**Background**
Families and museum shops ask for building toys that give everyday throwaways a second use. We want a motorized walking lobster kit, built partly from bottle caps, for children of six and up. We plan 30,000 kits a year.

**Goals**
- The child builds the lobster, takes it apart and builds it again without glue. A small screwdriver is the only tool.
- Switched on, it travels over a smooth table by itself. It may wander.
- The child can see what makes it move.
- The powered part can be reused in other animals and in the child's own inventions.
- At least four ordinary caps for the 28 mm PCO 1810 neck (30 mm across, 14 mm high) form visible parts of the animal.

**Constraints**
- Supply: one alkaline AAA cell (LR03, at most 10.5 by 44.5 mm), 1.5 V, 0.45 W running.
- Size when built: within 190 mm long, 180 mm wide and 90 mm high, to suit the shop's display shelf.
- Mass: at most 110 g with the cell.
- Safety to IEC 62115: the cell is reached only with a tool, the cover's fastener stays with the cover, and 30 N at any corner leaves it shut. Fingers can't reach the drive.
- Use: dry, indoors.
- Factory cost: at most 5 euros a kit, with tooling spread over three years.
- The maker is a mid-sized toy firm with its own plastics presses, assembly benches and packing line. It buys from toolmakers, printers, turners, foundries, press shops, wire formers, rubber and foam converters, laser cutters, electronics assemblers and hardware catalogues.

## Design

**Shaking instead of stepping**
Stepping legs need a crank. A small motor on 1.5 V turns at about 4,500 rpm and a leg should step about 100 times a minute, so the reduction is 45 to 1: two or three gear stages, plus a pivot for every leg. It would walk, but it adds a dozen or more pieces to a 5 euro kit and gives a six-year-old a linkage to align.

The brief allows a wandering course. I therefore fix the legs and shake the whole animal with an off-centre weight. The feet slip and stick, and the only driven axis is the motor's own shaft.

**An upright motor under a clear turret**
With the shaft lying flat, the rotating force would point upward once a turn. At nearly twice the toy's weight it would make the toy hop and clatter. Upright, the force stays level, gravity puts no torque on the shaft, and the weight spins in a clear turret where the child sees it.

The price is height. Floor 1.5 mm, clearance 0.7, shaft 38, space above it 2.1 and roof 1.5 add up to 43.8 mm. Under the 90 mm limit the deck's top may stand at 46 mm at most. I put it at 32.8 mm, which also keeps the 32 mm high claws about 16 mm off the table.

The module is 52 mm square, because the cell lies across it with a contact at each end. The cell sits behind the motor, and the two balance about the module's middle: 11 g at 15.3 mm against 18.5 g of motor and weight at 8.4 mm.

**How much unbalance**
At the 110 g limit the toy weighs 1.08 N, and the shaking force should clearly exceed that. The weight is a 70 degree fan of 10.8 mm radius with 7.6 g mm of unbalance. At 4,500 rpm (471 rad/s) it pulls 7.6e-6 × 471² = 1.7 N. The free toy slides at about 0.3 N. A solid fan of this outline would give about 15 g mm and 3.3 N, so it is cored from below.

Bush friction takes most of the torque. The weight overhangs the front bush by about 6.5 mm on a span of about 27 mm, so the two bushes carry 1.7 × (1 + 2 × 6.5 / 27) = 2.5 N between them. At a friction of 0.1 that is 2.5 N × 1 mm × 0.1 = 0.25 mN m. The motor gives 0.3 mN m at this speed and 1.6 mN m at stall. It is a size 130 with the 12,000 rpm at 3 V winding, and 0.3 A at 1.5 V is 0.45 W. The faster winding in the same can would draw an estimated 0.8 W, which the brief rules out.

Zinc is dense and die casts cheaply at this volume. The hub is reamed to 1.98 mm for the 2 mm shaft, but grips over only 3 mm, which keeps the pressing force near 0.5 kN.

**Holding the motor hard**
A soft mount would swallow the shaking. Four crush ribs in the lower housing's cradle and four in a cover each bite 0.1 mm into the can's space. The cover is screwed to two posts of the upper housing. Its shelf also closes the slide switch into its frame, so one moulding does two jobs.

**One plate thickness for deck and limbs**
Deck, legs and claws are all 1.8 mm ABS plates. Each limb stands upright and its 1.75 mm slot grips the deck's edge between rails 1.9 mm apart. A 0.3 mm detent drops into a window, with ramps both ways so that the limb pulls off again. Pegs and sockets would also hold, but a flat limb needs only a plain two-part mould. All six legs are one shape, so one tool makes 180,000 a year.

Six feet share about 0.9 N, or 0.15 N each. A rear leg is the worst case, because 4.5 mm of its slot stays open. The load acts 43 mm from the deck's edge and the jaw bears 7.5 mm inside it, so the jaw's tip sees 0.15 × 43 / 7.5 = 0.86 N. Over 12 mm of jaw, 3.9 mm deep and 1.8 mm thick, that is about 2.3 MPa.

A claw's jaws are too stiff for a snap, so its detent sits on a thin finger 8 mm long.

**Caps as eyes and abdomen**
I use five caps: two as eyes and three as the abdomen. Three in a straight line would put the last cap 35 mm further back and make the animal 205 mm long, over the 190 mm limit. Two side by side and one behind them give 170 mm.

Sprung acetal clips snap over the thread inside a cap's skirt, so an ordinary cap for this neck fits as it is. Acetal suits them because their pegs are strained by nearly 2 % at every assembly. Each peg is 4.3 mm across and fits every socket of the module: two in each wall and one on top.

**The cell and its door**
The bay is 11 mm wide at its floor and 48.5 mm long. The door hooks into the far wall, and one M2 screw holds it 37 mm away. An E-clip keeps the screw in the door: it can rise 3.4 mm and is free of its brass insert after 3 mm. A scoop under one ear of the door lets a fingertip lift the cell.

**One loop of wire**
The circuit is cell, switch, motor and back, with a 100 nF capacitor across the motor's tags. It needs no board, which serves the cost. The three 28 AWG leads are soldered, and two forks under the bay hold the cell's pair in place. All electric parts sit in the upper housing, so the lower one comes off without a wire on it. The switch is rated 3 A against about 1 A at the start.

**What the tools ask of the shapes**
At 30,000 a year, moulding wins over cut sheet, because rails, detents and snaps come free with the shape. Deck, legs, claws, pins and clips part in their middle planes without slides. The upper housing needs a slide on each wall for its sockets, and the tail fan needs one for its barbed stem. The housings are clear ABS with 1.5 mm walls. The contact plates are stamped and nickel-plated.

**Building and service**
At the factory, capacitor, cover and weight go on the motor, with the shaft's rear end on an anvil while the weight is pressed on. Insert and contacts go into the upper housing from above; it is then turned over to take knob, switch and motor. The leads are soldered while all six tags lie open, and the lower housing closes the module with two screws.

The child pushes on the limbs, fits the cell, pins the module to the deck with four pins, and adds eyes and abdomen. To reach the case screws, the deck comes off first.

**Check against the brief**
- Building without glue: met; every joint at home snaps, except the door's screw. The life of the snaps is to be tested.
- Travel on a table: to be tested. The force is 1.7 N against 0.3 N to slide, but it swings the toy only 7.6 / 94 = 0.08 mm each way, and a leg may flex sideways instead of slipping. Its sideways stiffness has to be worked out; if it gives that much, the legs must be thicker.
- Visible drive: met. Reuse: met; the lobster leaves five of nine sockets free.
- Caps: met, with five.
- Cell: met; the largest (10.5 by 44.5 mm) fits the 11 by 48.5 mm bay and leaves 2.6 mm between the contacts for the spring. Power: 0.45 W by estimate, which is the whole limit, to be measured; above it, the weight must be cored further.
- Size: met, at 170 by 160 by 77 mm.
- Mass: met. The specified figure is 82 g; my sum of the pieces is nearer 94 g, so the specified one must be corrected.
- Tool-only access and captive screw: met. 30 N at the door's corners: to be tested.
- Drive out of reach: met; the open sockets are 4.3 mm wide, and the switch itself blocks the slot above it.
- Dry indoor use: met; there are no seals, so it mustn't get wet.
- Cost: not costed, so the 5 euros aren't shown; pieces and tools, over 90,000 kits, must be quoted. Fixed legs, one leg mould, the two-job cover and the boardless circuit serve it.

The weak spot is a hard press from above. A leg's slot begins to yield at about 3 N on its foot, so the standing toy bears less than 20 N in all. The switch's shelf is made for a thumb's 30 N, but the legs are not: it puts 30 / 6 = 5 N on each foot on average, and more on those nearest the switch. This stays open, and the leg's 9.6 mm arm must be made deeper. Until then the child should hold the module while sliding the switch. Sideways, a held leg yields at about 7 N and a claw at about 12 N. There is no fuse; the circuit relies on the weight being shut in, where no finger can stall it. That leaves out a seized bush or a shorted lead: the heating in both has to be tested to IEC 62115, and a fuse added if it fails.

design.py (build123d, millimetres) builds the pieces and their assembly, and ends with product, the parts list, where each made piece names the folder of its shop programs. Its other words: bodies: what moves as one, the first standing still; joins: how the copies of a body hold; joints: a tree, each at 0 in the pose drawn; holds_by: the pair that keeps a setting, or hand, or load; stops: copies that meet at the end of a range; cables: drawn only; order: each copy with the way it comes from, and how far; show: about six seconds of the product at work; yearly: how many are made in a year; spec: the ratings, loads, sizes and flows of such a product; turn: leaves its place by turning; drives: what moves each axis. Part 1 of 2:

FILE: design.py
"""Vibrating lobster of a bottle-cap construction kit: a motor module with an off-centre weight shakes a deck on six legs."""
import functools
import math

from build123d import *


# The kit's fits
PLATE = 1.8  # deck, legs, claws and tail; a foot carries 0.15 N and yields at 3 to 4 N; sideways a leg yields at 7 N and a claw at about 12 N, but the free toy slides at 0.3 N
PLATE_EDGE = 0.4
GRIP = 0.05  # a limb's slot is this much tighter than the deck
RAIL_GAP = PLATE + 0.1  # the rails only guide
DETENT_L, DETENT_H = 2, 0.3  # its back slopes, so that a limb pulls off again
SOCKET_D = 4.3  # every clip's peg fits every socket of the module
PEG_FLAT = 3
PEG_SPRING, PEG_BARB, PEG_RAMP, PEG_NOSE = 0.1, 0.3, 0.3, 1.4  # each arm, beyond the bore; passing it strains an arm by under 2 %
LONG_SLIT, SHORT_SLIT = (1.2, 1.2, 3.5), (2.3, 2.8, 1.2)  # between a peg's arms: width at the root, at the tip, and depth behind the shoulder
LEAD_IN = 0.4
DRAFT = 1  # ribs, bosses and bores

# Deck; a station is where a limb meets its edge: x, y, degrees from +x, length of slot left open
DECK_TOP = 32.8
DECK_MID = DECK_TOP - PLATE / 2
LEG_STATIONS = [(-23.5, 33.5, 113, 0), (-6, 38, 87, 0), (12, 33, 51, 4.5)]
LEG_FACETS = [(-3.5, 7), (-5, 8), (-5, 7)]  # straight edge to each side of a leg
CLAW_STATION = (-38.5, 38.5, 131, 0)
TONGUE_W, TONGUE_L = 9.5, 16
NOSE_X = -64.5
SAW_TOOTH = [(-47, 9), (-51.5, 13.5)]
DECK_REAR = [(21, 22), (25, 13)]
DECK_END = (26.5, 5)
DECK_REAR_R, DECK_FRONT_R = 10, 1
RAIL_W, RAIL_H, RAIL_L = 1.1, 1.3, 10
MOUNT_PITCH = (22, 12)  # the module's four pins
PIN_HEAD, PIN_DOME = (1.1, 7.5), (2.5, 2.7)  # a flange, and the bend behind it that joins the peg's arms

# Leg, from the end of its slot
LEG_ARM = 9.6
LEG_SLOT = 13
LEG_REACH = 38.5
KNEE_OUT, KNEE_IN, KNEE_R = 21.5, 11.5, 4
FOOT_R, FOOT_HOLE = 3.5, 2
LEG_DETENT = 9.5

# Claw
CLAW_L, CLAW_W, CLAW_SLOT = 57, 32, 10
BITE_W, BITE_PITCH, BITE_RISE, BITE_TEETH, BITE_FIRST = 2.2, 5, 1.2, 5, 3.6
BITE_MOUTH, BITE_Z, BITE_TIP_R = (1.2, -1.8), 0.3, 1.2
CLAW_DETENT, FINGER_L, FINGER_T, FINGER_SLIT = 6.5, 8, 1, 0.9  # its jaws are stiff, so a finger under the deck carries the detent, at 1.3 % of strain

# Bought bottle cap for the 28 mm PCO 1810 neck, whose thread is 27.43 across and 24.94 at its root
CAP_D, CAP_H, CAP_TOP, CAP_EDGE = 30, 14, 1.2, 1.8
CAP_BAND = 3.7
CAP_RIBS, CAP_RIB_D, CAP_RIB_H = 64, 0.9, 0.35
CAP_BORE, THREAD_CREST, THREAD_PITCH, THREAD_TURNS, THREAD_START = 27.7, 25.6, 3.18, 1.4, 2.6
SEAL_D, SEAL_WALL, SEAL_H = 21.7, 0.9, 2  # plug seal
CAP_R, CAP_BORE_R = CAP_D / 2, CAP_BORE / 2
THREAD_DEPTH = (CAP_BORE - THREAD_CREST) / 2

# Clips
CLIP_W = 4
JAW_L, JAW_PAD, JAW_LEAD, JAW_RELIEF = 11.3, 2.4, 1.7, 1.1  # the pad snaps over a cap's thread, which then lies in the relief
JAW_TIP, JAW_HEEL = 1.65, 2.6
JAW_TOOTH = 5.8
PINCH = 0.45  # each jaw is sprung by this much: an eye or link clip pinches with about 3.5 N, a hitch clip with 2 N
EYE_BEND, EYE_NECK = 4.8, 8.5
CLIP_BEND, LINK_NECK = 3, 6.3
COLLAR_L, COLLAR_W = 1, 5.8  # a peg's shoulder
HITCH_DROP = 4  # the clips between module and abdomen
SKIRT_GAP = CAP_R - math.sqrt(CAP_BORE_R**2 - (CLIP_W / 2) ** 2)  # a curved skirt between flat jaws
SKIRT_MID = CAP_R - SKIRT_GAP / 2

# Tail fan, from the last cap's axis
FAN_ROOT_ANGLE = 38
FAN_TIP, FAN_NOTCH = (30, 31.5), (28, 9.5)
FAN_FRONT_R, FAN_SIDE_R, FAN_MID_R, FAN_TIP_R = 42, 24, 14.5, 4.5
TAIL_H = 13.2
STEM_TOP, STEM_FOOT = 16, 5
STEM_BARB = 0.8

# Motor module; heights from the seam between the housings
BOX, CORNER_R, WALL, RIB = 52, 3, 1.5, 1
BOX_DRAFT = 1.3
LOWER_H, LOWER_SIDE, BASE = 13.2, 5.3, 36
UPPER_H, TOP_EDGE = 15.2, 1.1
FACET, FACET_DROP = 10, 10.7
TURRET_X, TURRET_FOOT_D, TURRET_TOP_D, TURRET_H = -8.4, 32, 27.4, 15.4
PILLAR_R, PILLAR_D, PILLAR_ANGLE = 14.3, 4.2, -111
LIP_W, LIP_H, LIP_PLAY = 0.6, 0.7, 0.15
SIDE_PITCH = 18
END_PITCH = 33
RING_D, RING_L = 7, 2.5
TOP_SOCKET = (TURRET_X, -20.5)
SEAM_Z = DECK_TOP + LOWER_H
CEILING = UPPER_H - WALL
FLOOR = WALL - LOWER_H

# Tapping screws 2 x 6 and their bosses
SCREW_D, SCREW_L, SCREW_HEAD_D, SCREW_HEAD_H = 2, 6, 3.8, 1.66
PILOT_D, PILOT_L, CLEAR_D, SINK_D = 1.6, 5.6, 2.3, 4.3
SEAT = 1.3  # plastic under a screw's head
FRONT_JOINT = 2.8
REAR_SCREW = (14, 13.5, -3.2)

# Battery bay for one IEC LR03 (AAA) cell, 10.5 x 44.5 at most
CELL_D, CELL_L, CELL_PIP_D, CELL_PIP_H = 10.3, 44.3, 3.7, 1.2
BAY_X, BAY_W, BAY_L, BAY_FLOOR = 15.3, 11, 48.5, 3.3
BAY_UNDER = BAY_FLOOR - 1.1
CELL_Z = BAY_FLOOR + CELL_D / 2
BAY_MOUTH = BAY_W + 2 * (UPPER_H - BAY_FLOOR) * math.tan(math.radians(DRAFT))
BAY_END = BAY_L / 2 + 0.45  # at its mouth
SCOOP_REACH, SCOOP_W, SCOOP_R, SCOOP_FLOOR = 13, 12, 3, 5.5  # a fingertip gets under the cell's plus end; from the bay's middle

# Battery door: it hooks in at its far end, and the screw holds the near one; 30 N at any corner (IEC 62115) leave it shut
DOOR_T, DOOR_PLAY = 1.2, 0.15
DOOR_SCREW = (6.5, -13.8)
DOOR_TAB_D, DOOR_TAB_H, DOOR_SINK = 6.4, 4.7, 1.7
DOOR_RIB_H, DOOR_ARCH = 3.6, 5.45  # two ribs, arched over the cell
HOOK_PITCH, HOOK_W, HOOK_Y, HOOK_L, HOOK_ROOT, HOOK_POCKET = 13.5, 2.4, 23.3, 2, 3, 7
HOOK_SILL, HOOK_TOP = UPPER_H - DOOR_RIB_H - DOOR_PLAY, CEILING - 0.1
DOOR_SWING = 15

# Door screw M2 x 10, captive as a toy's must be: it rises 3.4 through the door before its E-clip (DIN 6799, 1.5) meets it, and is free of the insert after 3
DOOR_SCREW_L, DOOR_THREAD_L, DOOR_PITCH = 10, 3.2, 0.4
GROOVE_D, GROOVE_W = 1.5, 0.44
E_CLIP_D, E_CLIP_T, E_CLIP_GAP = 4, 0.4, 1.3
INSERT_D, INSERT_L = 3, 3
DOOR_SEAT = UPPER_H - DOOR_TAB_H
INSERT_TOP = UPPER_H - DOOR_SINK - DOOR_SCREW_L + INSERT_L
INSERT_FLOOR = INSERT_TOP - INSERT_L - 1

# Contacts
CONTACT_W, CONTACT_H, CONTACT_T = 9.6, 10.2, 0.3
DIMPLE_D, DIMPLE_H = 1, 0.8  # 0.4 behind the keepers: the shortest pip (0.8) reaches it, a reversed cell doesn't
BARB_X, BARB_Y, BARB_W, BARB_L, BARB_RISE = 3.6, -1.8, 1, 2, 16
TAG_W, TAG_L, TAG_HOLE = 2.2, 5, 1
CONTACT_SLOT, KEEPER_W, KEEPER_T, KEEPER_H = 0.6, 2.6, 0.9, 5.5  # the barbs bite 0.2 into the keepers
BACKING_W, BACKING_T = 3.6, 0.25  # a rib behind each plate keeps the mould's blades thick
SPRING_D, SPRING_WIRE, SPRING_COILS, SPRING_FREE = 3.4, 0.35, 3, 5  # 2 to 4 N over the standard's cell lengths
SPRING_L = BAY_L - 2 * CONTACT_T - DIMPLE_H - CELL_L
CONTACT_FOOT = -CELL_D / 2
CONTACT_OUTLINE = [(-CONTACT_W / 2, CONTACT_FOOT), (-TAG_W / 2, CONTACT_FOOT), (-TAG_W / 2, CONTACT_FOOT - TAG_L), (TAG_W / 2, CONTACT_FOOT - TAG_L), (TAG_W / 2, CONTACT_FOOT),
                   (CONTACT_W / 2, CONTACT_FOOT), (CONTACT_W / 2, CONTACT_FOOT + CONTACT_H), (-CONTACT_W / 2, CONTACT_FOOT + CONTACT_H)]
CONTACT_CORNER = 0.3
TAG_HOLE_Y = CONTACT_FOOT - TAG_L + TAG_W / 2

# Size 130 motor (FA-130, shaft 38 long) with solder tags on a flat of its end cap
MOTOR_D, MOTOR_FLATS, MOTOR_L, MOTOR_CAP = 20.1, 15.1, 25, 5
MOTOR_BOSS_D, MOTOR_BOSS_H, MOTOR_REAR_D, MOTOR_REAR_H = 6.1, 1.6, 10, 2.3
SHAFT_D, SHAFT_L, SHAFT_FRONT = 2, 38, 9.4
MOTOR_TAG_Y, MOTOR_TAG_Z, MOTOR_TAG_L, MOTOR_TAG_T = 3.2, -22, 3.5, 0.4
SHAFT_CLEAR = 0.7  # from its rear end to the floor
MOTOR_FRONT = FLOOR + SHAFT_CLEAR + SHAFT_L - SHAFT_FRONT
CRADLE_TOP, CRADLE_PLAY = 2.3, 0.15
BACKSTOP_Y = 7.3  # two ribs under the end cap's rim
CRUSH, CRUSH_D, CRUSH_ANGLE = 0.1, 1.2, 55  # four crush ribs in the cradle and four in the cover leave the can no play
POST_R, POST_ANGLES, POST_ARM = 18, (-75, 124), 5.6  # the cover hangs from two posts of the upper housing
CAPACITOR_D, CAPACITOR_T, CAPACITOR_WIRE, CAPACITOR_X = 4, 2.4, 0.5, 13.5

# Weight: 1.6 g with 7.6 g mm of unbalance pulls 1.7 N at 4,500 rpm, 1.9 times what the toy weighs, so the feet skip
WEIGHT_R, WEIGHT_H, WEIGHT_ANGLE, WEIGHT_WALL = 10.8, 4.8, 70, 0.8
HUB_D, HUB_L = 4.6, 7
HUB_BORE, HUB_GRIP, HUB_RELIEF, HUB_LEAD = 1.98, 3, 2.1, 0.3  # 0.02 tight, as the motor's maker asks, but only where the fan backs the hub: 0.5 kN press it on
WEIGHT_PHASE = 170
WEIGHT_TOP = MOTOR_FRONT + SHAFT_FRONT  # flush with the shaft's tip, on which the flat ram stops, 0.8 short of the motor's bearing

# Slide switch
SWITCH_AT = (-9.5, 19.7)
SWITCH_L, SWITCH_W, SWITCH_H = 12.7, 6.9, 8
SWITCH_PITCH, SWITCH_PIN_W, SWITCH_PIN_L, SWITCH_TRAVEL = 4.7, 1.2, 3.2, 4
LEVER_X, LEVER_Y, LEVER_H = 4, 3, 4
SWITCH_PLAY, FRAME_H, GUSSET_PITCH, GUSSET_H = 0.3, 5, 7, 4
KNOB_L, KNOB_W, KNOB_H = 6.6, 5.4, 6.6
FLANGE_W, FLANGE_T = 6.8, 1  # keeps the knob in the housing
STUB_WAY = 3  # a notch in both ledges over the switch clears the gate's stub on the flange's end, whichever way round the knob lies
SHELF = CEILING - SWITCH_PLAY - FLANGE_T - SWITCH_H
COVER_FOOT = SHELF - SEAT

# Leads, and the forks under the bay that hold the cell's two: x, y, degrees
LEAD_D = 0.9
FORKS, FORK_W, FORK_Z = [(11, 19.7, 90), (12, -14, 0)], 3.4, 0.5

UP = (Align.CENTER, Align.CENTER, Align.MIN)
DOWN = (Align.CENTER, Align.CENTER, Align.MAX)


def lean(height, angle=DRAFT):
    return height * math.tan(math.radians(angle))


def round_turret(radius, angle):
    return TURRET_X + radius * math.cos(math.radians(angle)), radius * math.sin(math.radians(angle))


def beside(station, along, across):
    """A point of the deck, outward from a station and to its rear."""
    x, y, a = station[0], station[1], math.radians(station[2])
    return x + along * math.cos(a) + across * math.sin(a), y + along * math.sin(a) - across * math.cos(a)


def both_sides(stations):
    return [(x, side * y, side * angle, gap) for side in (-1, 1) for x, y, angle, gap in stations]


def corners(sketch, points):
    return [min(sketch.vertices(), key=lambda v: math.dist((v.X, v.Y), p)) for p in points]


def faces_rim(part):
    flat = part.faces().filter_by(Plane.XY).group_by(Axis.Z)
    return [edge for face in (*flat[0], *flat[-1]) for edge in face.outer_wire().edges()]


POSTS = [round_turret(POST_R, angle) for angle in POST_ANGLES]
CASE_SCREWS = [(*round_turret(PILLAR_R, PILLAR_ANGLE), FRONT_JOINT), REAR_SCREW]  # x, y and where the two bosses meet
END_SOCKETS, SIDE_SOCKETS = [[Rot(0, 0, first + turn) * Pos(BOX / 2, side * pitch / 2) for turn in (0, 180) for side in (-1, 1)] for first, pitch in ((0, END_PITCH), (90, SIDE_PITCH))]
SOCKETS = END_SOCKETS + SIDE_SOCKETS
ABDOMEN_X = BOX / 2 + JAW_HEEL + CAP_R
ABDOMEN_Z = SEAM_Z - HITCH_DROP
LINK_ANGLE = math.degrees(math.asin(END_PITCH / 2 / CAP_D))
LAST_CAP_X = ABDOMEN_X + CAP_D * math.cos(math.radians(LINK_ANGLE))


def make_deck():
    half = [*SAW_TOOTH, beside(CLAW_STATION, -TONGUE_L, -TONGUE_W / 2), beside(CLAW_STATION, 0, -TONGUE_W / 2), beside(CLAW_STATION, 0, TONGUE_W / 2)]
    half += [beside(station, 0, across) for station, facet in zip(LEG_STATIONS, LEG_FACETS) for across in facet] + [*DECK_REAR, DECK_END]
    with BuildPart() as deck:
        with BuildSketch() as plan:
            Polygon((NOSE_X, 0), *[(x, -y) for x, y in half], *half[::-1], align=None)
            fillet(plan.vertices().filter_by(lambda v: v.X > LEG_STATIONS[0][0]), DECK_REAR_R)
            fillet(plan.vertices().filter_by(lambda v: v.X < LEG_STATIONS[0][0]), DECK_FRONT_R)
        extrude(amount=PLATE / 2, both=True)
        fillet(faces_rim(deck), PLATE_EDGE)
        with BuildSketch():  # a pair of rails on each face guides every limb
            for x, y, angle, gap in both_sides([*LEG_STATIONS, CLAW_STATION]):
                with Locations(Location((x, y), angle)):
                    with Locations(*[(-RAIL_L / 2 - 0.5, side * (RAIL_GAP + RAIL_W) / 2) for side in (-1, 1)]):
                        SlotOverall(RAIL_L, RAIL_W)
                    if gap:  # the rear legs stop short, against a bar
                        with Locations((gap - LEG_SLOT - RAIL_W / 2, 0)):
                            Rectangle(RAIL_W, RAIL_GAP + RAIL_W)
        extrude(amount=PLATE / 2 + RAIL_H, both=True)
        with BuildSketch():  # windows for the limbs' detents
            for stations, detent in ((LEG_STATIONS, LEG_DETENT), ([CLAW_STATION], CLAW_DETENT)):
                with Locations(*[Location((x, y), angle) * Pos(gap - detent, 0) for x, y, angle, gap in both_sides(stations)]):
                    Rectangle(DETENT_L, RAIL_GAP)
        extrude(amount=PLATE, both=True, mode=Mode.SUBTRACT)
        with Locations(Location((0, 0, -PLATE / 2), (180, 0, 0))), GridLocations(*MOUNT_PITCH, 2, 2):
            CounterSinkHole(SOCKET_D / 2, SOCKET_D / 2 + LEAD_IN, counter_sink_angle=90)
    return deck.part


def limb_slot(length, detent):
    """The slot that grips the deck, open toward -x, with a detent on its lower jaw."""
    half = (PLATE - GRIP) / 2
    with BuildSketch() as slot:
        side = [(-PLATE_EDGE, half), (1 - length, half), (-1 - length, half + 2 * LEAD_IN)]
        Polygon(*side, *[(x, -y) for x, y in side[::-1]], align=None)
        with Locations((-PLATE_EDGE, 0)):  # a round end, for the jaws bend here
            Circle(half)
        with Locations((-detent, -half)):
            Polygon((-DETENT_L / 2, 0), (DETENT_L / 2, 0), (DETENT_L / 2 - DETENT_H * 0.7, DETENT_H), (DETENT_L / 8, DETENT_H), align=None, mode=Mode.SUBTRACT)
    return slot.sketch


def make_leg():
    foot = Vector(LEG_REACH, FOOT_R - DECK_MID)
    outer, inner = Vector(KNEE_OUT, LEG_ARM / 2), Vector(KNEE_IN, -LEG_ARM / 2)
    toe, heel = [foot + (knee - foot).normalized().rotate(Axis.Z, way * math.degrees(math.acos(FOOT_R / (knee - foot).length))) * FOOT_R for knee, way in ((outer, -1), (inner, 1))]
    root = [(-LEG_SLOT, LEG_ARM / 2), (-LEG_SLOT, -LEG_ARM / 2)]
    with BuildPart() as leg:
        with BuildSketch() as outline:
            with BuildLine():
                Polyline(toe, outer, *root, inner, heel)
                ThreePointArc(heel, foot + Vector(0, -FOOT_R), toe)
            make_face()
            fillet(corners(outline, [(outer.X, outer.Y)]), KNEE_R)
            fillet(corners(outline, [(inner.X, inner.Y)]), KNEE_R / 2)
            fillet(corners(outline, root), KNEE_R * 0.75)
        extrude(amount=PLATE / 2, both=True)
        fillet(faces_rim(leg), PLATE_EDGE)
        with BuildSketch():
            add(limb_slot(LEG_SLOT, LEG_DETENT))
            with Locations(foot):
                Circle(FOOT_HOLE / 2)
        extrude(amount=PLATE, both=True, mode=Mode.SUBTRACT)
    return leg.part


def make_claw():
    tip = CLAW_L - CLAW_SLOT
    zigzag = [(tip - BITE_FIRST - k * BITE_PITCH / 2, BITE_Z + BITE_RISE / 2 * (-1) ** k) for k in range(2 * BITE_TEETH - 1)]
    with BuildSketch() as bite:
        upper, lower = [[(x, y + side * BITE_W / 2) for x, y in zigzag] for side in (1, -1)]
        Polygon((tip + 1, BITE_MOUTH[0]), *upper, *lower[::-1], (tip + 1, BITE_MOUTH[1]), align=None)
        fillet(corners(bite, upper[:-1] + lower[:-1]), 0.8)
        fillet(corners(bite, [upper[-1], lower[-1]]), BITE_W / 3)
    with BuildPart() as claw:
        with BuildSketch():
            with Locations((CLAW_L / 2 - CLAW_SLOT, 0)):
                Ellipse(CLAW_L / 2, CLAW_W / 2)
            add(bite.sketch, mode=Mode.SUBTRACT)
        extrude(amount=PLATE / 2, both=True)
        fillet(claw.edges().filter_by(Axis.Z).filter_by_position(Axis.X, tip - 1, tip), BITE_TIP_R)
        fillet(faces_rim(claw), PLATE_EDGE)
        with BuildSketch():
            add(limb_slot(CLAW_SLOT, CLAW_DETENT))
            with Locations((-CLAW_DETENT - DETENT_L / 2 - FINGER_SLIT, -PLATE / 2 - FINGER_T - FINGER_SLIT)):  # frees the finger
                RectangleRounded(FINGER_L + FINGER_SLIT, FINGER_SLIT, PLATE_EDGE, align=Align.MIN)
                RectangleRounded(FINGER_SLIT, FINGER_SLIT + FINGER_T + PLATE / 2, PLATE_EDGE, align=Align.MIN)
        extrude(amount=PLATE, both=True, mode=Mode.SUBTRACT)
    return claw.part


def make_tail():
    drop, back, catch = TAIL_H - PLATE, CAP_R + SKIRT_GAP, JAW_L - JAW_PAD - 0.3
    root = CAP_R * math.cos(math.radians(FAN_ROOT_ANGLE)), CAP_R * math.sin(math.radians(FAN_ROOT_ANGLE))
    with BuildPart() as tail:
        with BuildSketch(Plane.XY.offset(TAIL_H)) as fan:
            with BuildLine():
                for side in (-1, 1):
                    start, tip, notch = [(x, side * y) for x, y in (root, FAN_TIP, FAN_NOTCH)]
                    RadiusArc(start, tip, side * FAN_FRONT_R)
                    RadiusArc(tip, notch, side * FAN_SIDE_R)
                RadiusArc(FAN_NOTCH, (FAN_NOTCH[0], -FAN_NOTCH[1]), FAN_MID_R)
                RadiusArc(root, (root[0], -root[1]), CAP_R)
            make_face()
            for point, radius in ((FAN_TIP, FAN_TIP_R), (FAN_NOTCH, 0.6), (root, 0.6)):
                fillet(corners(fan, [point, (point[0], -point[1])]), radius)
        extrude(amount=-PLATE)
        fillet(tail.faces().sort_by(Axis.Z)[-1].edges(), PLATE_EDGE)
        with BuildPart():  # the stem lies against the last cap's skirt
            with BuildSketch(Plane.XZ):
                Polygon((CAP_R + lean(drop, DRAFT / 2), 0), (back, 0), (back, catch - 2.4), (back + STEM_BARB, catch - 0.8), (back, catch), (back, drop), (CAP_R, drop), align=None)
            revolve(axis=Axis.Z)
            with BuildSketch(Plane.YZ):
                Polygon((-STEM_FOOT / 2, 0), (STEM_FOOT / 2, 0), (STEM_TOP / 2, drop), (-STEM_TOP / 2, drop), align=None)
            extrude(amount=CAP_D, mode=Mode.INTERSECT)
    return tail.part


def make_cap():
    under, skirt = CAP_H - CAP_TOP, CAP_R - CAP_RIB_H
    with BuildPart() as cap:
        with BuildSketch(Plane.XZ) as section:
            outside, inside = (skirt, CAP_H), (CAP_BORE_R, under)
            seal = [(SEAL_D / 2 + 0.1, under), (SEAL_D / 2, under - SEAL_H), (SEAL_D / 2 - SEAL_WALL, under - SEAL_H), (SEAL_D / 2 - SEAL_WALL - 0.1, under)]
            Polygon((CAP_BORE_R, 0), (CAP_R, 0), (CAP_R, CAP_BAND), (skirt, CAP_BAND + CAP_RIB_H), outside, (0, CAP_H), (0, under), *seal[::-1], inside, align=None)
            fillet(corners(section, [outside]), CAP_EDGE)
            fillet(corners(section, [inside]), CAP_EDGE / 2)
        revolve(axis=Axis.Z)
        with BuildSketch(Plane.XZ), Locations((CAP_BORE_R, THREAD_START)):
            Polygon((0.2, -0.9), (0.2, 0.9), (-THREAD_DEPTH, 0.25), (-THREAD_DEPTH, -0.25), align=None)
        sweep(path=Edge.make_helix(THREAD_PITCH, THREAD_TURNS * THREAD_PITCH, CAP_BORE_R, center=(0, 0, THREAD_START)), is_frenet=True)
        with BuildPart(mode=Mode.PRIVATE) as grip:  # one rib, which runs out under the top's rounded edge
            length = CAP_H - CAP_EDGE - CAP_BAND - CAP_RIB_H / 2
            Cylinder(CAP_RIB_D / 2, length, align=UP)
            chamfer(grip.edges().group_by(Axis.Z)[-1], CAP_RIB_D, CAP_RIB_D * 0.45, reference=grip.faces().filter_by(GeomType.CYLINDER)[0])
        with Locations((0, 0, CAP_BAND + CAP_RIB_H / 2)), PolarLocations(CAP_R - CAP_RIB_D / 2, CAP_RIBS):
            add(grip.part, rotation=(0, 0, 180))
    return cap.part


def fork(gap, bend):
    """Two sprung jaws along +x, gap apart at their heel, and the bend that joins them."""
    half = gap / 2
    pad, back = half - PINCH, half + JAW_RELIEF
    jaw = [(0, half), (0.6, half), (1.3, back), (JAW_L - JAW_PAD - 1, back), (JAW_L - JAW_PAD, pad), (JAW_L - JAW_LEAD, pad), (JAW_L, pad + JAW_RELIEF)]
    with BuildSketch() as outline:
        side = [(0, half + JAW_HEEL), (JAW_L, half + JAW_TIP)]
        Polygon(*[(x, -y) for x, y in side], *side[::-1], align=None)
        fillet(outline.vertices().group_by(Axis.X)[-1], 0.5)
        with BuildSketch():
            Ellipse(bend, half + JAW_HEEL)
            Rectangle(bend, 4 * JAW_HEEL, align=(Align.MAX, Align.CENTER), mode=Mode.INTERSECT)
        Polygon(*[(x, -y) for x, y in jaw], *jaw[::-1], align=None, mode=Mode.SUBTRACT)
        fillet(corners(outline, [(x, side * y) for x, y in jaw[2:4] for side in (-1, 1)]), 1)
    return outline.sketch


def peg(bore):
    """A round peg with two flats, along +x from a shoulder; once it is slit, its barbs catch behind a bore of this length."""
    foot = bore - 0.05
    with BuildPart() as body:
        for x, out in ((-SHORT_SLIT[2] - 0.1, -0.05), (foot, PEG_SPRING), (foot + PEG_RAMP, PEG_BARB), (foot + PEG_RAMP + 0.2, PEG_BARB), (bore + PEG_NOSE, -0.1)):
            with BuildSketch(Plane.YZ.offset(x)), Locations((out, 0)):
                Circle(SOCKET_D / 2)
        loft(ruled=True)
        Box(4 * bore, SOCKET_D, PEG_FLAT, align=(Align.CENTER, Align.MIN, Align.CENTER), mode=Mode.INTERSECT)
        mirror(about=Plane.XZ)
    return body.part


def peg_slit(bore, root_w, tip_w, depth):
    """The slit that parts a peg into two sprung arms; it runs on behind the shoulder, to a round end."""
    with BuildPart() as slit:
        with BuildSketch() as outline:
            side = [(-depth, root_w / 2), (0, root_w / 2), (bore, tip_w / 2), (bore + 2 * PEG_NOSE, tip_w / 2)]
            Polygon(*[(x, -y) for x, y in side], *side[::-1], align=None)
            fillet(outline.vertices().group_by(Axis.X)[0], 0.55)
        extrude(amount=CLIP_W, both=True)
    return slit.part


def straight_clip(gap, bend, neck):
    shoulder = Location((-neck, 0), 180)
    with BuildPart() as clip:
        with BuildSketch():
            add(fork(gap, bend))
            with Locations((-neck, 0)):
                Rectangle(neck - 1, SOCKET_D, align=(Align.MIN, Align.CENTER))
                RectangleRounded(COLLAR_L, COLLAR_W, 0.3, align=(Align.MIN, Align.CENTER))
        extrude(amount=CLIP_W / 2, both=True)
        with Locations(shoulder):
            add(peg(RING_L))
            add(peg_slit(RING_L, *LONG_SLIT), mode=Mode.SUBTRACT)
    return clip.part


def make_eye_clip():
    with BuildPart() as clip:
        add(straight_clip(SKIRT_GAP, EYE_BEND, EYE_NECK))
        with BuildSketch(), Locations((JAW_TOOTH, -SKIRT_GAP / 2)):  # a tooth on the outer jaw steadies the cap
            Polygon((-1, -JAW_RELIEF - 0.2), (1, -JAW_RELIEF - 0.2), (0.4, 0), (-0.4, 0), align=None)
        extrude(amount=CLIP_W / 2, both=True)
    return clip.part


def make_link_clip():
    return straight_clip(2 * SKIRT_GAP, CLIP_BEND, LINK_NECK)


def make_hitch_clip():
    half, back = SKIRT_GAP / 2, SKIRT_GAP / 2 + JAW_HEEL
    with BuildPart() as clip:
        with BuildSketch():
            add(fork(SKIRT_GAP, CLIP_BEND))
            Rectangle(JAW_L, back, align=Align.MIN, mode=Mode.SUBTRACT)  # the outer jaw is a plain post between cap and housing
            Polygon((0, half), (JAW_L - 1, half), (JAW_L, half + 0.6), (JAW_L, half + JAW_TIP), (JAW_L - JAW_PAD, back), (0, back), align=None)
            with Locations((HITCH_DROP, back)):  # a recess lengthens the peg's arms
                RectangleRounded(SOCKET_D + 2, 2 * SHORT_SLIT[2], 0.5, mode=Mode.SUBTRACT)
        extrude(amount=CLIP_W / 2, both=True)
        with Locations(Location((HITCH_DROP, back), 90)):
            add(peg(RING_L))
            add(peg_slit(RING_L, *SHORT_SLIT), mode=Mode.SUBTRACT)
    return clip.part


def make_module_pin():
    with BuildPart() as pin:
        with BuildSketch():
            Ellipse(*PIN_DOME)
            Rectangle(PIN_HEAD[1], PIN_HEAD[1], align=(Align.MIN, Align.CENTER), mode=Mode.SUBTRACT)
            RectangleRounded(*PIN_HEAD, 0.4, align=(Align.MAX, Align.CENTER))
        extrude(amount=CLIP_W / 2, both=True)
        add(peg(PLATE + WALL))
        add(peg_slit(PLATE + WALL, *SHORT_SLIT), mode=Mode.SUBTRACT)
    return pin.part


def motor_outline(grow):
    with BuildSketch() as outline:
        Circle(MOTOR_D / 2 + grow)
        Rectangle(MOTOR_FLATS + 2 * grow, 2 * MOTOR_D, mode=Mode.INTERSECT)
    return outline.sketch


def motor_sleeve(grow, low, high, slope):
    """A drafted body round the motor's axis: the can grown by grow at height low, and by slope degrees more on its way to high."""
    more, height = lean(high - low, slope), high - low
    with BuildPart() as sleeve:
        with Locations((TURRET_X, 0, low)):
            Cone(MOTOR_D / 2 + grow, MOTOR_D / 2 + grow + more, height, align=UP)
        with BuildSketch(Plane.XZ), Locations((TURRET_X, low)):
            flat = MOTOR_FLATS / 2 + grow
            Polygon((-flat, 0), (flat, 0), (flat + more, height), (-flat - more, height), align=None)
        extrude(amount=MOTOR_D, both=True, mode=Mode.INTERSECT)
    return sleeve.part


def rib(place, length, width, tip, root):
    """A drafted rib: length by width at the height tip, growing toward the height root."""
    with BuildPart() as body:
        with BuildSketch(Plane.XY.offset(tip)), Locations(place):
            Rectangle(length, width)
        extrude(amount=root - tip, taper=-DRAFT)
    return body.part


def boss(x, y, diameter, tip, root):
    """A drafted pin: this diameter at the height tip, growing toward the height root."""
    radii = (diameter / 2, diameter / 2 + lean(abs(root - tip)))
    with BuildPart() as body, Locations((x, y, min(tip, root))):
        Cone(*(radii if tip < root else radii[::-1]), abs(root - tip), align=UP)
    return body.part


def crush_ribs(tip, root, bite_at):
    """Four drafted ribs on the can's round sides, each with a pointed end; they bite by CRUSH at the height bite_at."""
    radius = MOTOR_D / 2 - CRUSH + CRUSH_D / 2 + lean(abs(bite_at - tip))
    with BuildPart() as ribs:
        for angle in (CRUSH_ANGLE, 180 - CRUSH_ANGLE, 180 + CRUSH_ANGLE, -CRUSH_ANGLE):
            add(boss(*round_turret(radius, angle), CRUSH_D, tip, root))
            with Locations(Location((*round_turret(radius, angle), tip), (0 if tip > root else 180, 0, 0))):
                Cone(CRUSH_D / 2, CRUSH_D / 8, CRUSH_D * 0.75, align=UP)
    return ribs.part


def pilot_hole():
    """A tapping screw's hole with its lead-in, down from z = 0."""
    with BuildPart() as hole:
        Cylinder(PILOT_D / 2, PILOT_L, align=DOWN)
        Cone(PILOT_D / 2, SCREW_D / 2 + 0.1, LEAD_IN, align=DOWN)
    return hole.part


@functools.cache
def lower_body(inset):
    """The lower housing's outside, or a body that lies inset within it."""
    side = BOX - 2 * lean(LOWER_SIDE, BOX_DRAFT)
    knee = inset * math.tan(math.radians(22.5))
    with BuildPart() as body:
        for z, width in ((0, BOX - 2 * inset), (knee - LOWER_SIDE, side - 2 * inset), (inset - LOWER_H, BASE - 2 * knee)):
            with BuildSketch(Plane.XY.offset(z)):
                RectangleRounded(width, width, CORNER_R - inset)
        loft(ruled=True)
        fillet(body.edges().filter_by(Plane.XY).filter_by_position(Axis.Z, -LOWER_H - 1, -1), 2.5 - inset)
    return body.part


@functools.cache
def lower_pockets():
    """What is cored into the lower housing from below."""
    with BuildPart() as pockets:
        for x, y, joint in CASE_SCREWS:
            add(boss(x, y, SINK_D, joint - SEAT, -LOWER_H - 1))
            with Locations((x, y, joint)):
                Cylinder(CLEAR_D / 2, SEAT, align=DOWN)
        with Locations((0, 0, -LOWER_H)), GridLocations(*MOUNT_PITCH, 2, 2):
            Cylinder(SOCKET_D / 2, WALL, align=UP)
            Cone(SOCKET_D / 2 + LEAD_IN, SOCKET_D / 2, LEAD_IN, align=UP)
    return pockets.part


def make_lower_housing():
    with BuildPart() as inside:
        add(motor_sleeve(CRADLE_PLAY + RIB + 0.5, FLOOR - 1, CRADLE_TOP, -DRAFT))
        for x, y, joint in CASE_SCREWS:
            add(boss(x, y, SINK_D + 2 * RIB, joint, FLOOR - 1))
        add(rib(Location(round_turret(MOTOR_D / 2 + 2, PILLAR_ANGLE), PILLAR_ANGLE), 3, 4, CRADLE_TOP - 0.5, FLOOR - 1))  # a web ties the front boss to the cradle
        add(motor_sleeve(CRADLE_PLAY - lean(MOTOR_FRONT - MOTOR_L + MOTOR_CAP - FLOOR), FLOOR, CRADLE_TOP, DRAFT), mode=Mode.SUBTRACT)
        add(motor_sleeve(0, CRADLE_TOP - 1, CRADLE_TOP, 30), mode=Mode.SUBTRACT)  # lead-in
        with Locations((TURRET_X + MOTOR_FLATS / 2, 0, FLOOR)):  # gate for the motor's tags
            add(rib(Pos(), 4, 2 * MOTOR_TAG_Y + 3, 2, CRADLE_TOP - FLOOR), mode=Mode.SUBTRACT)
        add(crush_ribs(CRADLE_TOP - 2, FLOOR - 1, CRADLE_TOP - 3))
        for side in (-1, 1):  # backstops under the end cap's rim; the rear bearing and the shaft's end hang free between them
            add(rib(Pos(TURRET_X, side * (BACKSTOP_Y + 1.7)), RIB, 3.4, MOTOR_FRONT - MOTOR_L - CRADLE_PLAY, FLOOR - 1))
    with BuildPart() as housing:
        add(lower_body(0))
        with BuildSketch():  # locating lip
            RectangleRounded(BOX - 2 * (WALL - LIP_W), BOX - 2 * (WALL - LIP_W), CORNER_R - WALL + LIP_W)
            RectangleRounded(BOX - 2 * WALL, BOX - 2 * WALL, CORNER_R - WALL, mode=Mode.SUBTRACT)
        extrude(amount=LIP_H)
        add(lower_body(WALL), mode=Mode.SUBTRACT)
        with Locations(*SOCKETS):  # seats for the upper housing's socket rings
            Cylinder(RING_D / 2 + LIP_PLAY, 2 * RING_L, rotation=(0, 90, 0), mode=Mode.SUBTRACT)
            Box(2 * RING_L, RING_D + 2 * LIP_PLAY, 2 * LIP_H, align=UP, mode=Mode.SUBTRACT)
        add(inside.part)
        add(lower_pockets(), mode=Mode.SUBTRACT)
    return housing.part


@functools.cache
def upper_body(inset):
    """The upper housing's outside, with its two facets and its turret, or a body that lies inset within it."""
    top = BOX / 2 - lean(UPPER_H, BOX_DRAFT)
    ridge = Vector(FACET / 2 - top, top - FACET / 2, UPPER_H)
    apex = BOX / 2 - lean(UPPER_H - FACET_DROP, BOX_DRAFT) - CORNER_R * (1 - math.sqrt(0.5))
    normal = Vector(1, 1, 0).cross(ridge - Vector(-apex, apex, UPPER_H - FACET_DROP)).normalized()
    slope = (TURRET_FOOT_D - TURRET_TOP_D) / 2 / TURRET_H
    with BuildPart() as body:
        with BuildSketch():
            RectangleRounded(BOX - 2 * inset, BOX - 2 * inset, CORNER_R - inset)
        extrude(amount=UPPER_H - inset, taper=BOX_DRAFT)
        for side in (-1, 1):
            origin = ridge + normal * inset
            split(bisect_by=Plane((origin.X, side * origin.Y, origin.Z), z_dir=(normal.X, side * normal.Y, normal.Z)))
        facets = body.faces().filter_by(lambda face: 0.2 < face.normal_at().Z < 0.9)
        fillet({*body.faces().sort_by(Axis.Z)[-1].edges(), *facets.edges()}, TOP_EDGE - inset / 3)
        with Locations((TURRET_X, 0, UPPER_H - inset)):
            Cone(TURRET_FOOT_D / 2 - inset * (1 - slope), TURRET_TOP_D / 2 - inset * (1 - slope), TURRET_H, align=UP)
        fillet(body.edges().group_by(Axis.Z)[-1], TOP_EDGE - inset / 3)
    return body.part


def tab_plan(grow):
    with BuildSketch() as plan, Locations(DOOR_SCREW):
        Circle(DOOR_TAB_D / 2 + grow)
        Rectangle(BAY_X - BAY_W / 2 - DOOR_SCREW[0] + 0.6, DOOR_TAB_D + 2 * grow, align=(Align.MIN, Align.CENTER))
    return plan.sketch


def ear_plan(side, grow):
    """A pocket at the bay's far end, which an ear of the door covers: the finger scoop in front (-1), and the rear hook's (1)."""
    reach, width, radius = (SCOOP_REACH, SCOOP_W, SCOOP_R) if side < 0 else ((HOOK_PITCH + HOOK_W) / 2 + 0.5, HOOK_POCKET, 0.3)
    with BuildSketch() as plan:
        with Locations((BAY_X + side * (reach + grow) / 2, HOOK_Y - width / 2)):
            Rectangle(reach + grow, width + 2 * grow)
        fillet(plan.vertices().group_by(Axis.X)[0 if side < 0 else -1], radius + grow)
    return plan.sketch


def bay_pockets():
    """What is sunk into the upper housing from above: the bay, the finger scoop, the door's seat and the contacts' slots."""
    with BuildPart() as pockets:
        add(rib(Pos(BAY_X, 0), BAY_W, BAY_L + 2 * BACKING_T, BAY_FLOOR, UPPER_H))
        for side, floor in ((-1, SCOOP_FLOOR), (1, HOOK_SILL)):
            with BuildSketch(Plane.XY.offset(UPPER_H)):
                add(ear_plan(side, 0))
            extrude(amount=floor - UPPER_H, taper=DRAFT / 2)
        for along in (-1, 1):
            add(rib(Pos(BAY_X, along * (BAY_L / 2 + lean(CONTACT_H) + 1)), BACKING_W, 2, BAY_FLOOR + CONTACT_H, BAY_FLOOR - 1), mode=Mode.SUBTRACT)
            for across in (-1, 1):  # keepers in front of the contact plates
                place = Pos(BAY_X + across * BAY_W / 2, along * (BAY_L / 2 - CONTACT_SLOT - KEEPER_T / 2))
                add(rib(place, 2 * KEEPER_W, KEEPER_T, BAY_FLOOR + KEEPER_H, BAY_FLOOR - 1), mode=Mode.SUBTRACT)
        add(rib(Pos(BAY_X, -BOX / 2), BAY_MOUTH - 2 * lean(DOOR_T), 4 * WALL, UPPER_H - DOOR_T, UPPER_H))  # the door runs out through the near wall
        with BuildSketch(Plane.XY.offset(UPPER_H)):
            add(tab_plan(DOOR_PLAY + lean(DOOR_TAB_H, DRAFT / 2)))
        extrude(amount=-DOOR_TAB_H, taper=DRAFT / 2)
        add(boss(*DOOR_SCREW, SINK_D, INSERT_TOP, DOOR_SEAT))  # the screw's E-clip travels in this well
        with Locations((*DOOR_SCREW, INSERT_TOP)):
            Cylinder(INSERT_D / 2, INSERT_TOP - INSERT_FLOOR, align=DOWN)
        with Locations((BAY_X, 0, BAY_UNDER)), GridLocations(0, BAY_L - 1, 1, 2):
            Box(TAG_W + 0.6, 1, BAY_FLOOR - BAY_UNDER, align=UP)
    return pockets.part


def hook_windows(length):
    """Two windows through the far wall, for the door's hooks."""
    with BuildPart() as windows, Locations((BAY_X, HOOK_Y - 0.3, HOOK_SILL)), GridLocations(HOOK_PITCH, 0, 2, 1):
        Box(HOOK_W + 2 * DOOR_PLAY, length, CEILING - HOOK_SILL, align=(Align.CENTER, Align.MIN, Align.MIN))
    return windows.part


def top_relief():
    """Room for a peg's barbs under the socket on the top face."""
    return boss(*TOP_SOCKET, SOCKET_D + 2 * LEAD_IN, UPPER_H, CEILING - 0.5)


def socket_bore(keyed):
    """One socket, along -x from the wall's face, with its lead-in."""
    mouth, back = SOCKET_D / 2 + LEAD_IN, -RING_L - 0.2
    with BuildPart() as bore:
        with BuildSketch():
            Polygon((1, 0), (1, mouth), (0, mouth), (-LEAD_IN, SOCKET_D / 2), (back, SOCKET_D / 2), (back, 0), align=None)
        revolve(axis=Axis.X)
        if keyed:  # two flats keep a clip upright
            with BuildSketch():
                side = [(1, 2 * mouth), (-LEAD_IN, SOCKET_D / 2 + 0.1), (-1, PEG_FLAT / 2 + 0.1), (back, PEG_FLAT / 2 + 0.1)]
                Polygon(*side, *[(x, -y) for x, y in side[::-1]], align=None)
            extrude(amount=SOCKET_D, both=True, mode=Mode.INTERSECT)
    return bore.part


def make_upper_housing():
    pocket = (SWITCH_L + SWITCH_PLAY, SWITCH_W + SWITCH_PLAY)
    knob_way = KNOB_L + SWITCH_TRAVEL + 2 * SWITCH_PLAY  # outlasts the switch's travel
    with BuildPart() as ring:  # the lower half of a socket's ring
        Cylinder(RING_D / 2, 2 * RING_L, rotation=(0, 90, 0))
        with BuildSketch(), Locations((-RING_L / 2, 0)):
            Rectangle(RING_L, RING_D + 1)
        extrude(amount=-RING_D, taper=BOX_DRAFT, mode=Mode.INTERSECT)
    with BuildPart() as inside:
        add(rib(Pos(BAY_X, 0), BAY_W + 2 * RIB, BOX, BAY_UNDER, UPPER_H))
        add(rib(Pos(BAY_X + HOOK_PITCH / 2 + 1, HOOK_Y), 2 * HOOK_W + 1, 2 * (HOOK_POCKET + RIB), HOOK_SILL - RIB, UPPER_H))  # round the rear hook's pocket
        with BuildSketch(mode=Mode.PRIVATE) as scoop, Locations((BAY_X, HOOK_Y)):  # its wall runs square into the far wall
            Rectangle(SCOOP_REACH + RIB, 2 * (SCOOP_W + RIB), align=(Align.MAX, Align.CENTER))
            fillet(scoop.vertices().group_by(Axis.X)[0], SCOOP_R + RIB)
        for plan, floor in ((scoop.sketch, SCOOP_FLOOR), (tab_plan(DOOR_PLAY + RIB), DOOR_SEAT)):
            with BuildSketch(Plane.XY.offset(floor - RIB)):
                add(plan)
            extrude(amount=UPPER_H - floor + RIB, taper=-DRAFT / 2)
        add(boss(*DOOR_SCREW, SINK_D + 2 * RIB, INSERT_FLOOR - RIB, DOOR_SEAT))
        add(rib(Pos(SWITCH_AT[0], SWITCH_AT[1] + 1), pocket[0] + 2 * RIB, pocket[1] + 2 * RIB + 2, CEILING - FRAME_H, UPPER_H))  # frame for the switch
        add(rib(Pos(SWITCH_AT[0], SWITCH_AT[1] + 2), pocket[0], pocket[1] + 4, SHELF + SWITCH_H, 0), mode=Mode.SUBTRACT)
        add(rib(Pos(SWITCH_AT[0], SWITCH_AT[1] + 2), knob_way, pocket[1] + 4 - 2 * lean(SWITCH_PLAY + FLANGE_T), CEILING, 0), mode=Mode.SUBTRACT)
        add(rib(Pos(*SWITCH_AT), pocket[0] - 2 * lean(SWITCH_PLAY + FLANGE_T), STUB_WAY, CEILING, 0), mode=Mode.SUBTRACT)
        for x, y in POSTS:
            add(boss(x, y, PILLAR_D, SHELF, UPPER_H))
        for x, y, angle in FORKS:
            add(rib(Location((x, y), angle), FORK_W, RIB, FORK_Z - 1.5, BAY_UNDER))
            with Locations(Location((x, y, FORK_Z + LEAD_D / 2), angle)):
                Box(LEAD_D + 0.1, 2 * RIB, 3, align=DOWN, mode=Mode.SUBTRACT)
        for turn in range(0, 360, 90):  # four pillars stiffen the turret
            add(boss(*round_turret(PILLAR_R, PILLAR_ANGLE + turn), PILLAR_D, CEILING - 0.5 if turn else FRONT_JOINT, UPPER_H + TURRET_H))
        for socket in SOCKETS:
            add(rib(socket, 2 * RING_L, RING_D, 0, UPPER_H))
        add(upper_body(WALL / 3), mode=Mode.INTERSECT)
    with BuildPart() as housing:
        add(upper_body(0))
        add(upper_body(WALL), mode=Mode.SUBTRACT)
        with BuildSketch():  # rebate for the lip
            RectangleRounded(BOX - 2 * (WALL - LIP_W - LIP_PLAY), BOX - 2 * (WALL - LIP_W - LIP_PLAY), CORNER_R - WALL + LIP_W + LIP_PLAY)
            with Locations(*SOCKETS):
                Rectangle(2 * RING_L, RING_D, mode=Mode.SUBTRACT)
        extrude(amount=LIP_H + LIP_PLAY, mode=Mode.SUBTRACT)
        add(inside.part)
        with Locations(*SOCKETS):
            add(ring.part)
        for places, keyed in ((END_SOCKETS, True), (SIDE_SOCKETS, False)):
            with Locations(*places):
                add(socket_bore(keyed), mode=Mode.SUBTRACT)
        add(boss(*REAR_SCREW[:2], PILLAR_D, REAR_SCREW[2], BAY_UNDER))
        add(boss(*TOP_SOCKET, RING_D, UPPER_H + RING_L, UPPER_H - WALL / 2))  # a ninth socket stands on the top face
        with Locations(Location((*TOP_SOCKET, UPPER_H + RING_L), (0, -90, 0))):
            add(socket_bore(keyed=False), mode=Mode.SUBTRACT)
        add(top_relief(), mode=Mode.SUBTRACT)
        add(bay_pockets(), mode=Mode.SUBTRACT)
        add(hook_windows(2 * HOOK_L), mode=Mode.SUBTRACT)
        with Locations(*CASE_SCREWS, *[(x, y, SHELF) for x, y in POSTS]):
            add(pilot_hole(), rotation=(180, 0, 0), mode=Mode.SUBTRACT)
        with BuildSketch(Plane.XY.offset(CEILING)), Locations(SWITCH_AT):
            RectangleRounded(knob_way, KNOB_W + SWITCH_PLAY, 1)
        extrude(amount=WALL, mode=Mode.SUBTRACT)
    return housing.part


def make_battery_door():
    edge, under = HOOK_Y - DOOR_PLAY, UPPER_H - DOOR_RIB_H
    with BuildPart() as door:
        with BuildSketch(Plane.XY.offset(UPPER_H)):
            with Locations((BAY_X, BAY_END - DOOR_PLAY)):
                Rectangle(BAY_MOUTH - 2 * DOOR_PLAY, BOX, align=(Align.CENTER, Align.MAX))
            for side in (-1, 1):
                add(ear_plan(side, -DOOR_PLAY))
        extrude(amount=-DOOR_T)
        add(upper_body(0), mode=Mode.INTERSECT)
        with BuildSketch(Plane.XZ):  # ribs
            with Locations((BAY_X, under)):
                Rectangle(BAY_W, DOOR_RIB_H - DOOR_T / 2, align=(Align.CENTER, Align.MIN))
            with Locations((BAY_X, CELL_Z)):
                Circle(DOOR_ARCH, mode=Mode.SUBTRACT)
        extrude(amount=edge, both=True)
        with BuildSketch(Plane.XY.offset(UPPER_H)):
            add(tab_plan(0))
        extrude(amount=-DOOR_TAB_H)
        for side in (-1, 1):  # hooks, each on a root that joins its rib
            with Locations((BAY_X + side * (HOOK_PITCH / 2 - 0.5), edge, under)):
                Box(HOOK_W + 1, HOOK_ROOT, DOOR_RIB_H - DOOR_T, align=(Align.CENTER, Align.MAX, Align.MIN))
            with BuildSketch(Plane.YZ.offset(BAY_X + side * HOOK_PITCH / 2)):
                Polygon((edge - 1, under), (edge, under), (edge + HOOK_L, under + 0.7), (edge + HOOK_L, HOOK_TOP), (edge - 1, HOOK_TOP), align=None)
            extrude(amount=HOOK_W / 2, both=True)
        with Locations((*DOOR_SCREW, UPPER_H)):
            CounterBoreHole(CLEAR_D / 2, SINK_D / 2, DOOR_SINK)
    return door.part


def make_motor_cover():
    reach = SWITCH_AT[1] - SWITCH_W / 2 - SWITCH_PLAY
    with BuildPart() as cover:
        with BuildSketch(Plane.XY.offset(COVER_FOOT)):
            for post, angle in zip(POSTS, POST_ANGLES):
                SlotCenterPoint(round_turret(POST_R / 2, angle), post, POST_ARM)
            with Locations((SWITCH_AT[0], SWITCH_AT[1] + SWITCH_W / 2)):  # shelf, which shuts the switch into its frame
                Rectangle(SWITCH_L + 1, SWITCH_AT[1], align=(Align.CENTER, Align.MAX))
        extrude(amount=SEAT)
        for side in (-1, 1):  # gussets, for a thumb's 30 N on the knob
            add(rib(Pos(SWITCH_AT[0] + side * GUSSET_PITCH / 2, reach - MOTOR_D / 4), RIB, MOTOR_D / 2, SHELF + GUSSET_H, SHELF))
        add(motor_sleeve(CRADLE_PLAY + 0.2 + RIB, COVER_FOOT, MOTOR_FRONT + RIB, -DRAFT))
        add(motor_sleeve(CRADLE_PLAY + 0.2, COVER_FOOT, MOTOR_FRONT, -DRAFT), mode=Mode.SUBTRACT)
        add(motor_sleeve(CRADLE_PLAY + 0.1 + LEAD_IN, COVER_FOOT, COVER_FOOT + 1, -30), mode=Mode.SUBTRACT)  # lead-in
        add(crush_ribs(MOTOR_FRONT - 4, MOTOR_FRONT + RIB / 2, MOTOR_FRONT - 2))
        with Locations((*SWITCH_AT, SHELF)):
            Box(2 * SWITCH_PITCH + SWITCH_PIN_W + 0.6, 1.6, SEAT, align=DOWN, mode=Mode.SUBTRACT)
        with Locations(Location((TURRET_X, 0, MOTOR_FRONT), (180, 0, 0))):  # passes the motor's boss
            CounterSinkHole(MOTOR_BOSS_D / 2 + CRADLE_PLAY, MOTOR_BOSS_D / 2 + LEAD_IN, RIB, 90)
        with Locations(*[(x, y, SHELF) for x, y in POSTS]):
            Hole(CLEAR_D / 2, SEAT)
    return cover.part


def make_switch_knob():
    with BuildPart() as knob:
        with BuildSketch():
            RectangleRounded(KNOB_L, KNOB_W, 1)
        extrude(amount=KNOB_H, taper=DRAFT)
        fillet(knob.edges().group_by(Axis.Z)[-1], 0.6)
        with BuildSketch():
            RectangleRounded(KNOB_L, FLANGE_W, 0.6)
        extrude(amount=FLANGE_T)
        with Locations((0, 0, KNOB_H + 0.2)), GridLocations(1.6, 0, 3, 1):  # grip
            Cylinder(0.45, KNOB_W, rotation=(90, 0, 0), mode=Mode.SUBTRACT)
        add(rib(Pos(), LEVER_X + 0.2, LEVER_Y + 0.2, LEVER_H + SWITCH_PLAY, 0), mode=Mode.SUBTRACT)
        chamfer(knob.faces().sort_by(Axis.Z)[0].inner_wires()[0].edges(), 0.3)
    return knob.part

def weight_blank():
    """The weight as cast: a fan that is cored from below, on a hub; its top face lies on z = 0."""
    with BuildPart() as weight:
        for wall, top, slope, mode in ((0, 0, 1.5, Mode.ADD), (WEIGHT_WALL + 0.1, -WEIGHT_WALL, -2, Mode.SUBTRACT)):
            with BuildSketch(Plane.XY.offset(top)) as fan:
                Circle(WEIGHT_R - wall - (0.2 if wall else 0))
                apex = (wall + (0.2 if wall else 0)) / math.sin(math.radians(WEIGHT_ANGLE / 2))
                Polygon((apex, 0), *[(apex + WEIGHT_R, side * lean(WEIGHT_R, WEIGHT_ANGLE / 2)) for side in (-1, 1)], align=None, mode=Mode.INTERSECT)
                fillet(fan.vertices(), 0.6 if wall else 1)
            extrude(amount=-WEIGHT_H - top, taper=slope, mode=mode)
        fillet(weight.edges().filter_by_position(Axis.Z, -WEIGHT_WALL - 0.01, -WEIGHT_WALL + 0.01), 0.4)
        Cone(HUB_D / 2 - lean(HUB_L, 1.5), HUB_D / 2, HUB_L, align=DOWN)
    return weight.part


def make_weight():
    with BuildPart() as weight:
        add(weight_blank())
        with Locations(Plane.XY.offset(-HUB_L).rotated((180, 0, 0))):
            Hole(HUB_BORE / 2)
            CounterSinkHole(HUB_RELIEF / 2, HUB_RELIEF / 2 + HUB_LEAD, HUB_L - HUB_GRIP, 90)
    return weight.part


def make_contact_plate():
    with BuildPart() as plate:
        with BuildSketch() as blank:
            Polygon(*CONTACT_OUTLINE, align=None)
            fillet(blank.vertices(), CONTACT_CORNER)
            with Locations((0, TAG_HOLE_Y)):
                Circle(TAG_HOLE / 2, mode=Mode.SUBTRACT)
            with Locations((-BARB_X, BARB_Y), (BARB_X, BARB_Y)):
                Rectangle(BARB_W, BARB_L, mode=Mode.SUBTRACT)
        extrude(amount=CONTACT_T)
        with Locations((0, 0, CONTACT_T)):
            Cone(DIMPLE_D / 2 + DIMPLE_H, DIMPLE_D / 2, DIMPLE_H, align=UP)
        Cone(DIMPLE_D / 2 + DIMPLE_H, DIMPLE_D / 2, DIMPLE_H, align=UP, mode=Mode.SUBTRACT)
        with Locations(*[Location((side * BARB_X, BARB_Y - BARB_L / 2, CONTACT_T / 2), (BARB_RISE, 0, 0)) * Pos(0, BARB_L / 2 - 0.05) for side in (-1, 1)]):
            Box(BARB_W, BARB_L + 0.1, CONTACT_T)
    return plate.part


def make_contact_spring():
    with BuildPart() as spring:
        Cylinder(SPRING_D / 2, SPRING_L, align=UP)
        Cylinder(SPRING_D / 2 - SPRING_WIRE, SPRING_L, align=UP, mode=Mode.SUBTRACT)
    return spring.part


def make_motor():
    with BuildPart() as motor:
        extrude(motor_outline(0), MOTOR_CAP - MOTOR_L)
        fillet(motor.faces().sort_by(Axis.Z)[-1].edges(), 0.9)
        extrude(motor_outline(-0.5), -MOTOR_L)  # plastic end cap
        Cylinder(MOTOR_BOSS_D / 2, MOTOR_BOSS_H, align=UP)
        with Locations((0, 0, -MOTOR_L)):
            Cylinder(MOTOR_REAR_D / 2, MOTOR_REAR_H, align=DOWN)  # rear bearing
        Hole(SHAFT_D / 2 + 0.02)
        with Locations((MOTOR_FLATS / 2 - 0.5, 0, MOTOR_TAG_Z)), GridLocations(0, 2 * MOTOR_TAG_Y, 1, 2):
            Box(MOTOR_TAG_L, MOTOR_TAG_T, 2, align=(Align.MIN, Align.CENTER, Align.CENTER))
    return motor.part


def make_motor_shaft():
    with BuildPart() as shaft:
        with Locations((0, 0, SHAFT_FRONT)):
            Cylinder(SHAFT_D / 2, SHAFT_L, align=DOWN)
        chamfer(shaft.edges().filter_by(GeomType.CIRCLE), 0.2)
    return shaft.part


def make_capacitor():
    reach = MOTOR_TAG_Y - (MOTOR_TAG_T + CAPACITOR_WIRE) / 2
    with BuildPart() as capacitor:
        Cylinder(CAPACITOR_D / 2, CAPACITOR_T)
        fillet(capacitor.edges().filter_by(GeomType.CIRCLE), 1)
        for side in (-1, 1):
            with BuildLine() as lead:
                FilletPolyline((0, side * 0.8), (-2.6, side * reach), (-5, side * reach), radius=1)
            with BuildSketch(Plane(lead.line @ 0, z_dir=lead.line % 0)):
                Circle(CAPACITOR_WIRE / 2)
            sweep(path=lead.line)
    return capacitor.part


def make_switch_body():
    with BuildPart() as body:
        Box(SWITCH_L - 0.4, SWITCH_W - 0.4, SWITCH_H, align=UP)
        with Locations((0, 0, SWITCH_H)):
            Box(SWITCH_L, SWITCH_W, SWITCH_H - 0.8, align=DOWN)  # steel frame
            Box(LEVER_X + SWITCH_TRAVEL + 0.2, LEVER_Y + 0.2, 2, mode=Mode.SUBTRACT)
        with GridLocations(SWITCH_PITCH, 0, 3, 1):
            Box(SWITCH_PIN_W, 0.4, SWITCH_PIN_L, align=DOWN)
    return body.part


def make_switch_lever():
    with BuildPart() as lever, Locations((0, 0, SWITCH_H + LEVER_H)):
        Box(LEVER_X, LEVER_Y, LEVER_H + 0.95, align=DOWN)
    return lever.part


def make_cell():
    with BuildPart() as cell:
        Cylinder(CELL_D / 2, CELL_L - CELL_PIP_H, align=UP)
        chamfer(cell.edges().filter_by(GeomType.CIRCLE), 0.45)
        Cylinder(CELL_PIP_D / 2, CELL_L, align=UP)
    return cell.part


def pan_screw(shank):
    """A pan head with a cross recess, on a shank of this half section."""
    with BuildPart() as screw:
        with BuildSketch(Plane.XZ) as section:
            crown = (SCREW_HEAD_D / 2, SCREW_HEAD_H)
            Polygon(*shank, (SCREW_HEAD_D / 2, 0), crown, (0, SCREW_HEAD_H), align=None)
            fillet(corners(section, [crown]), 0.75)
        revolve(axis=Axis.Z)
        with Locations((0, 0, SCREW_HEAD_H)):
            for turn in (0, 90):
                Box(2, 0.45, 0.9, rotation=(0, 0, turn), align=DOWN, mode=Mode.SUBTRACT)
    return screw.part


def make_screw():
    return pan_screw([(0, -SCREW_L), (0.2, -SCREW_L), (SCREW_D / 2, 1.6 - SCREW_L), (SCREW_D / 2, 0)])


def make_door_screw():
    tip, foot = -DOOR_SCREW_L, DOOR_THREAD_L - DOOR_SCREW_L
    groove = [(SCREW_D / 2, foot), (GROOVE_D / 2, foot), (GROOVE_D / 2, foot + GROOVE_W), (SCREW_D / 2, foot + GROOVE_W)]
    return pan_screw([(0, tip), (GROOVE_D / 2, tip), (SCREW_D / 2, tip + 0.25), *groove, (SCREW_D / 2, 0)])


def make_e_clip():
    with BuildPart() as clip:
        with BuildSketch():
            Circle(E_CLIP_D / 2)
            Circle(GROOVE_D / 2, mode=Mode.SUBTRACT)
            Rectangle(E_CLIP_D, E_CLIP_GAP, align=(Align.MIN, Align.CENTER), mode=Mode.SUBTRACT)
        extrude(amount=E_CLIP_T)
    return clip.part


def make_insert():
    with BuildPart() as insert:
        Cylinder(INSERT_D / 2, INSERT_L, align=DOWN)
        Hole(SCREW_D / 2)
    return insert.part


def limb_places(stations):
    return [Pos(x, y, DECK_MID) * Rot(0, 0, angle) * Pos(gap, 0) * Rot(90, 0, 0) for x, y, angle, gap in both_sides(stations)]


def upright_clip(x, y, angle):
    """Jaws up, at the rims of the abdomen's caps; the gap lies across this direction."""
    return Pos(x, y, ABDOMEN_Z) * Rot(0, 0, angle) * Plane((0, 0, 0), x_dir=(0, 0, 1), z_dir=(0, 1, 0)).location


MODULE = Pos(0, 0, SEAM_Z)
MOTOR = MODULE * Pos(TURRET_X, 0, MOTOR_FRONT)
SWITCH = MODULE * Pos(*SWITCH_AT, SHELF)
LEVER = SWITCH * Pos(-SWITCH_TRAVEL / 2, 0)
CONTACTS = [MODULE * Pos(BAY_X, 0, CELL_Z) * Rot(0, 0, turn) * Pos(0, BAY_L / 2) * Rot(90, 0, 0) for turn in (0, 180)]  # plus, minus
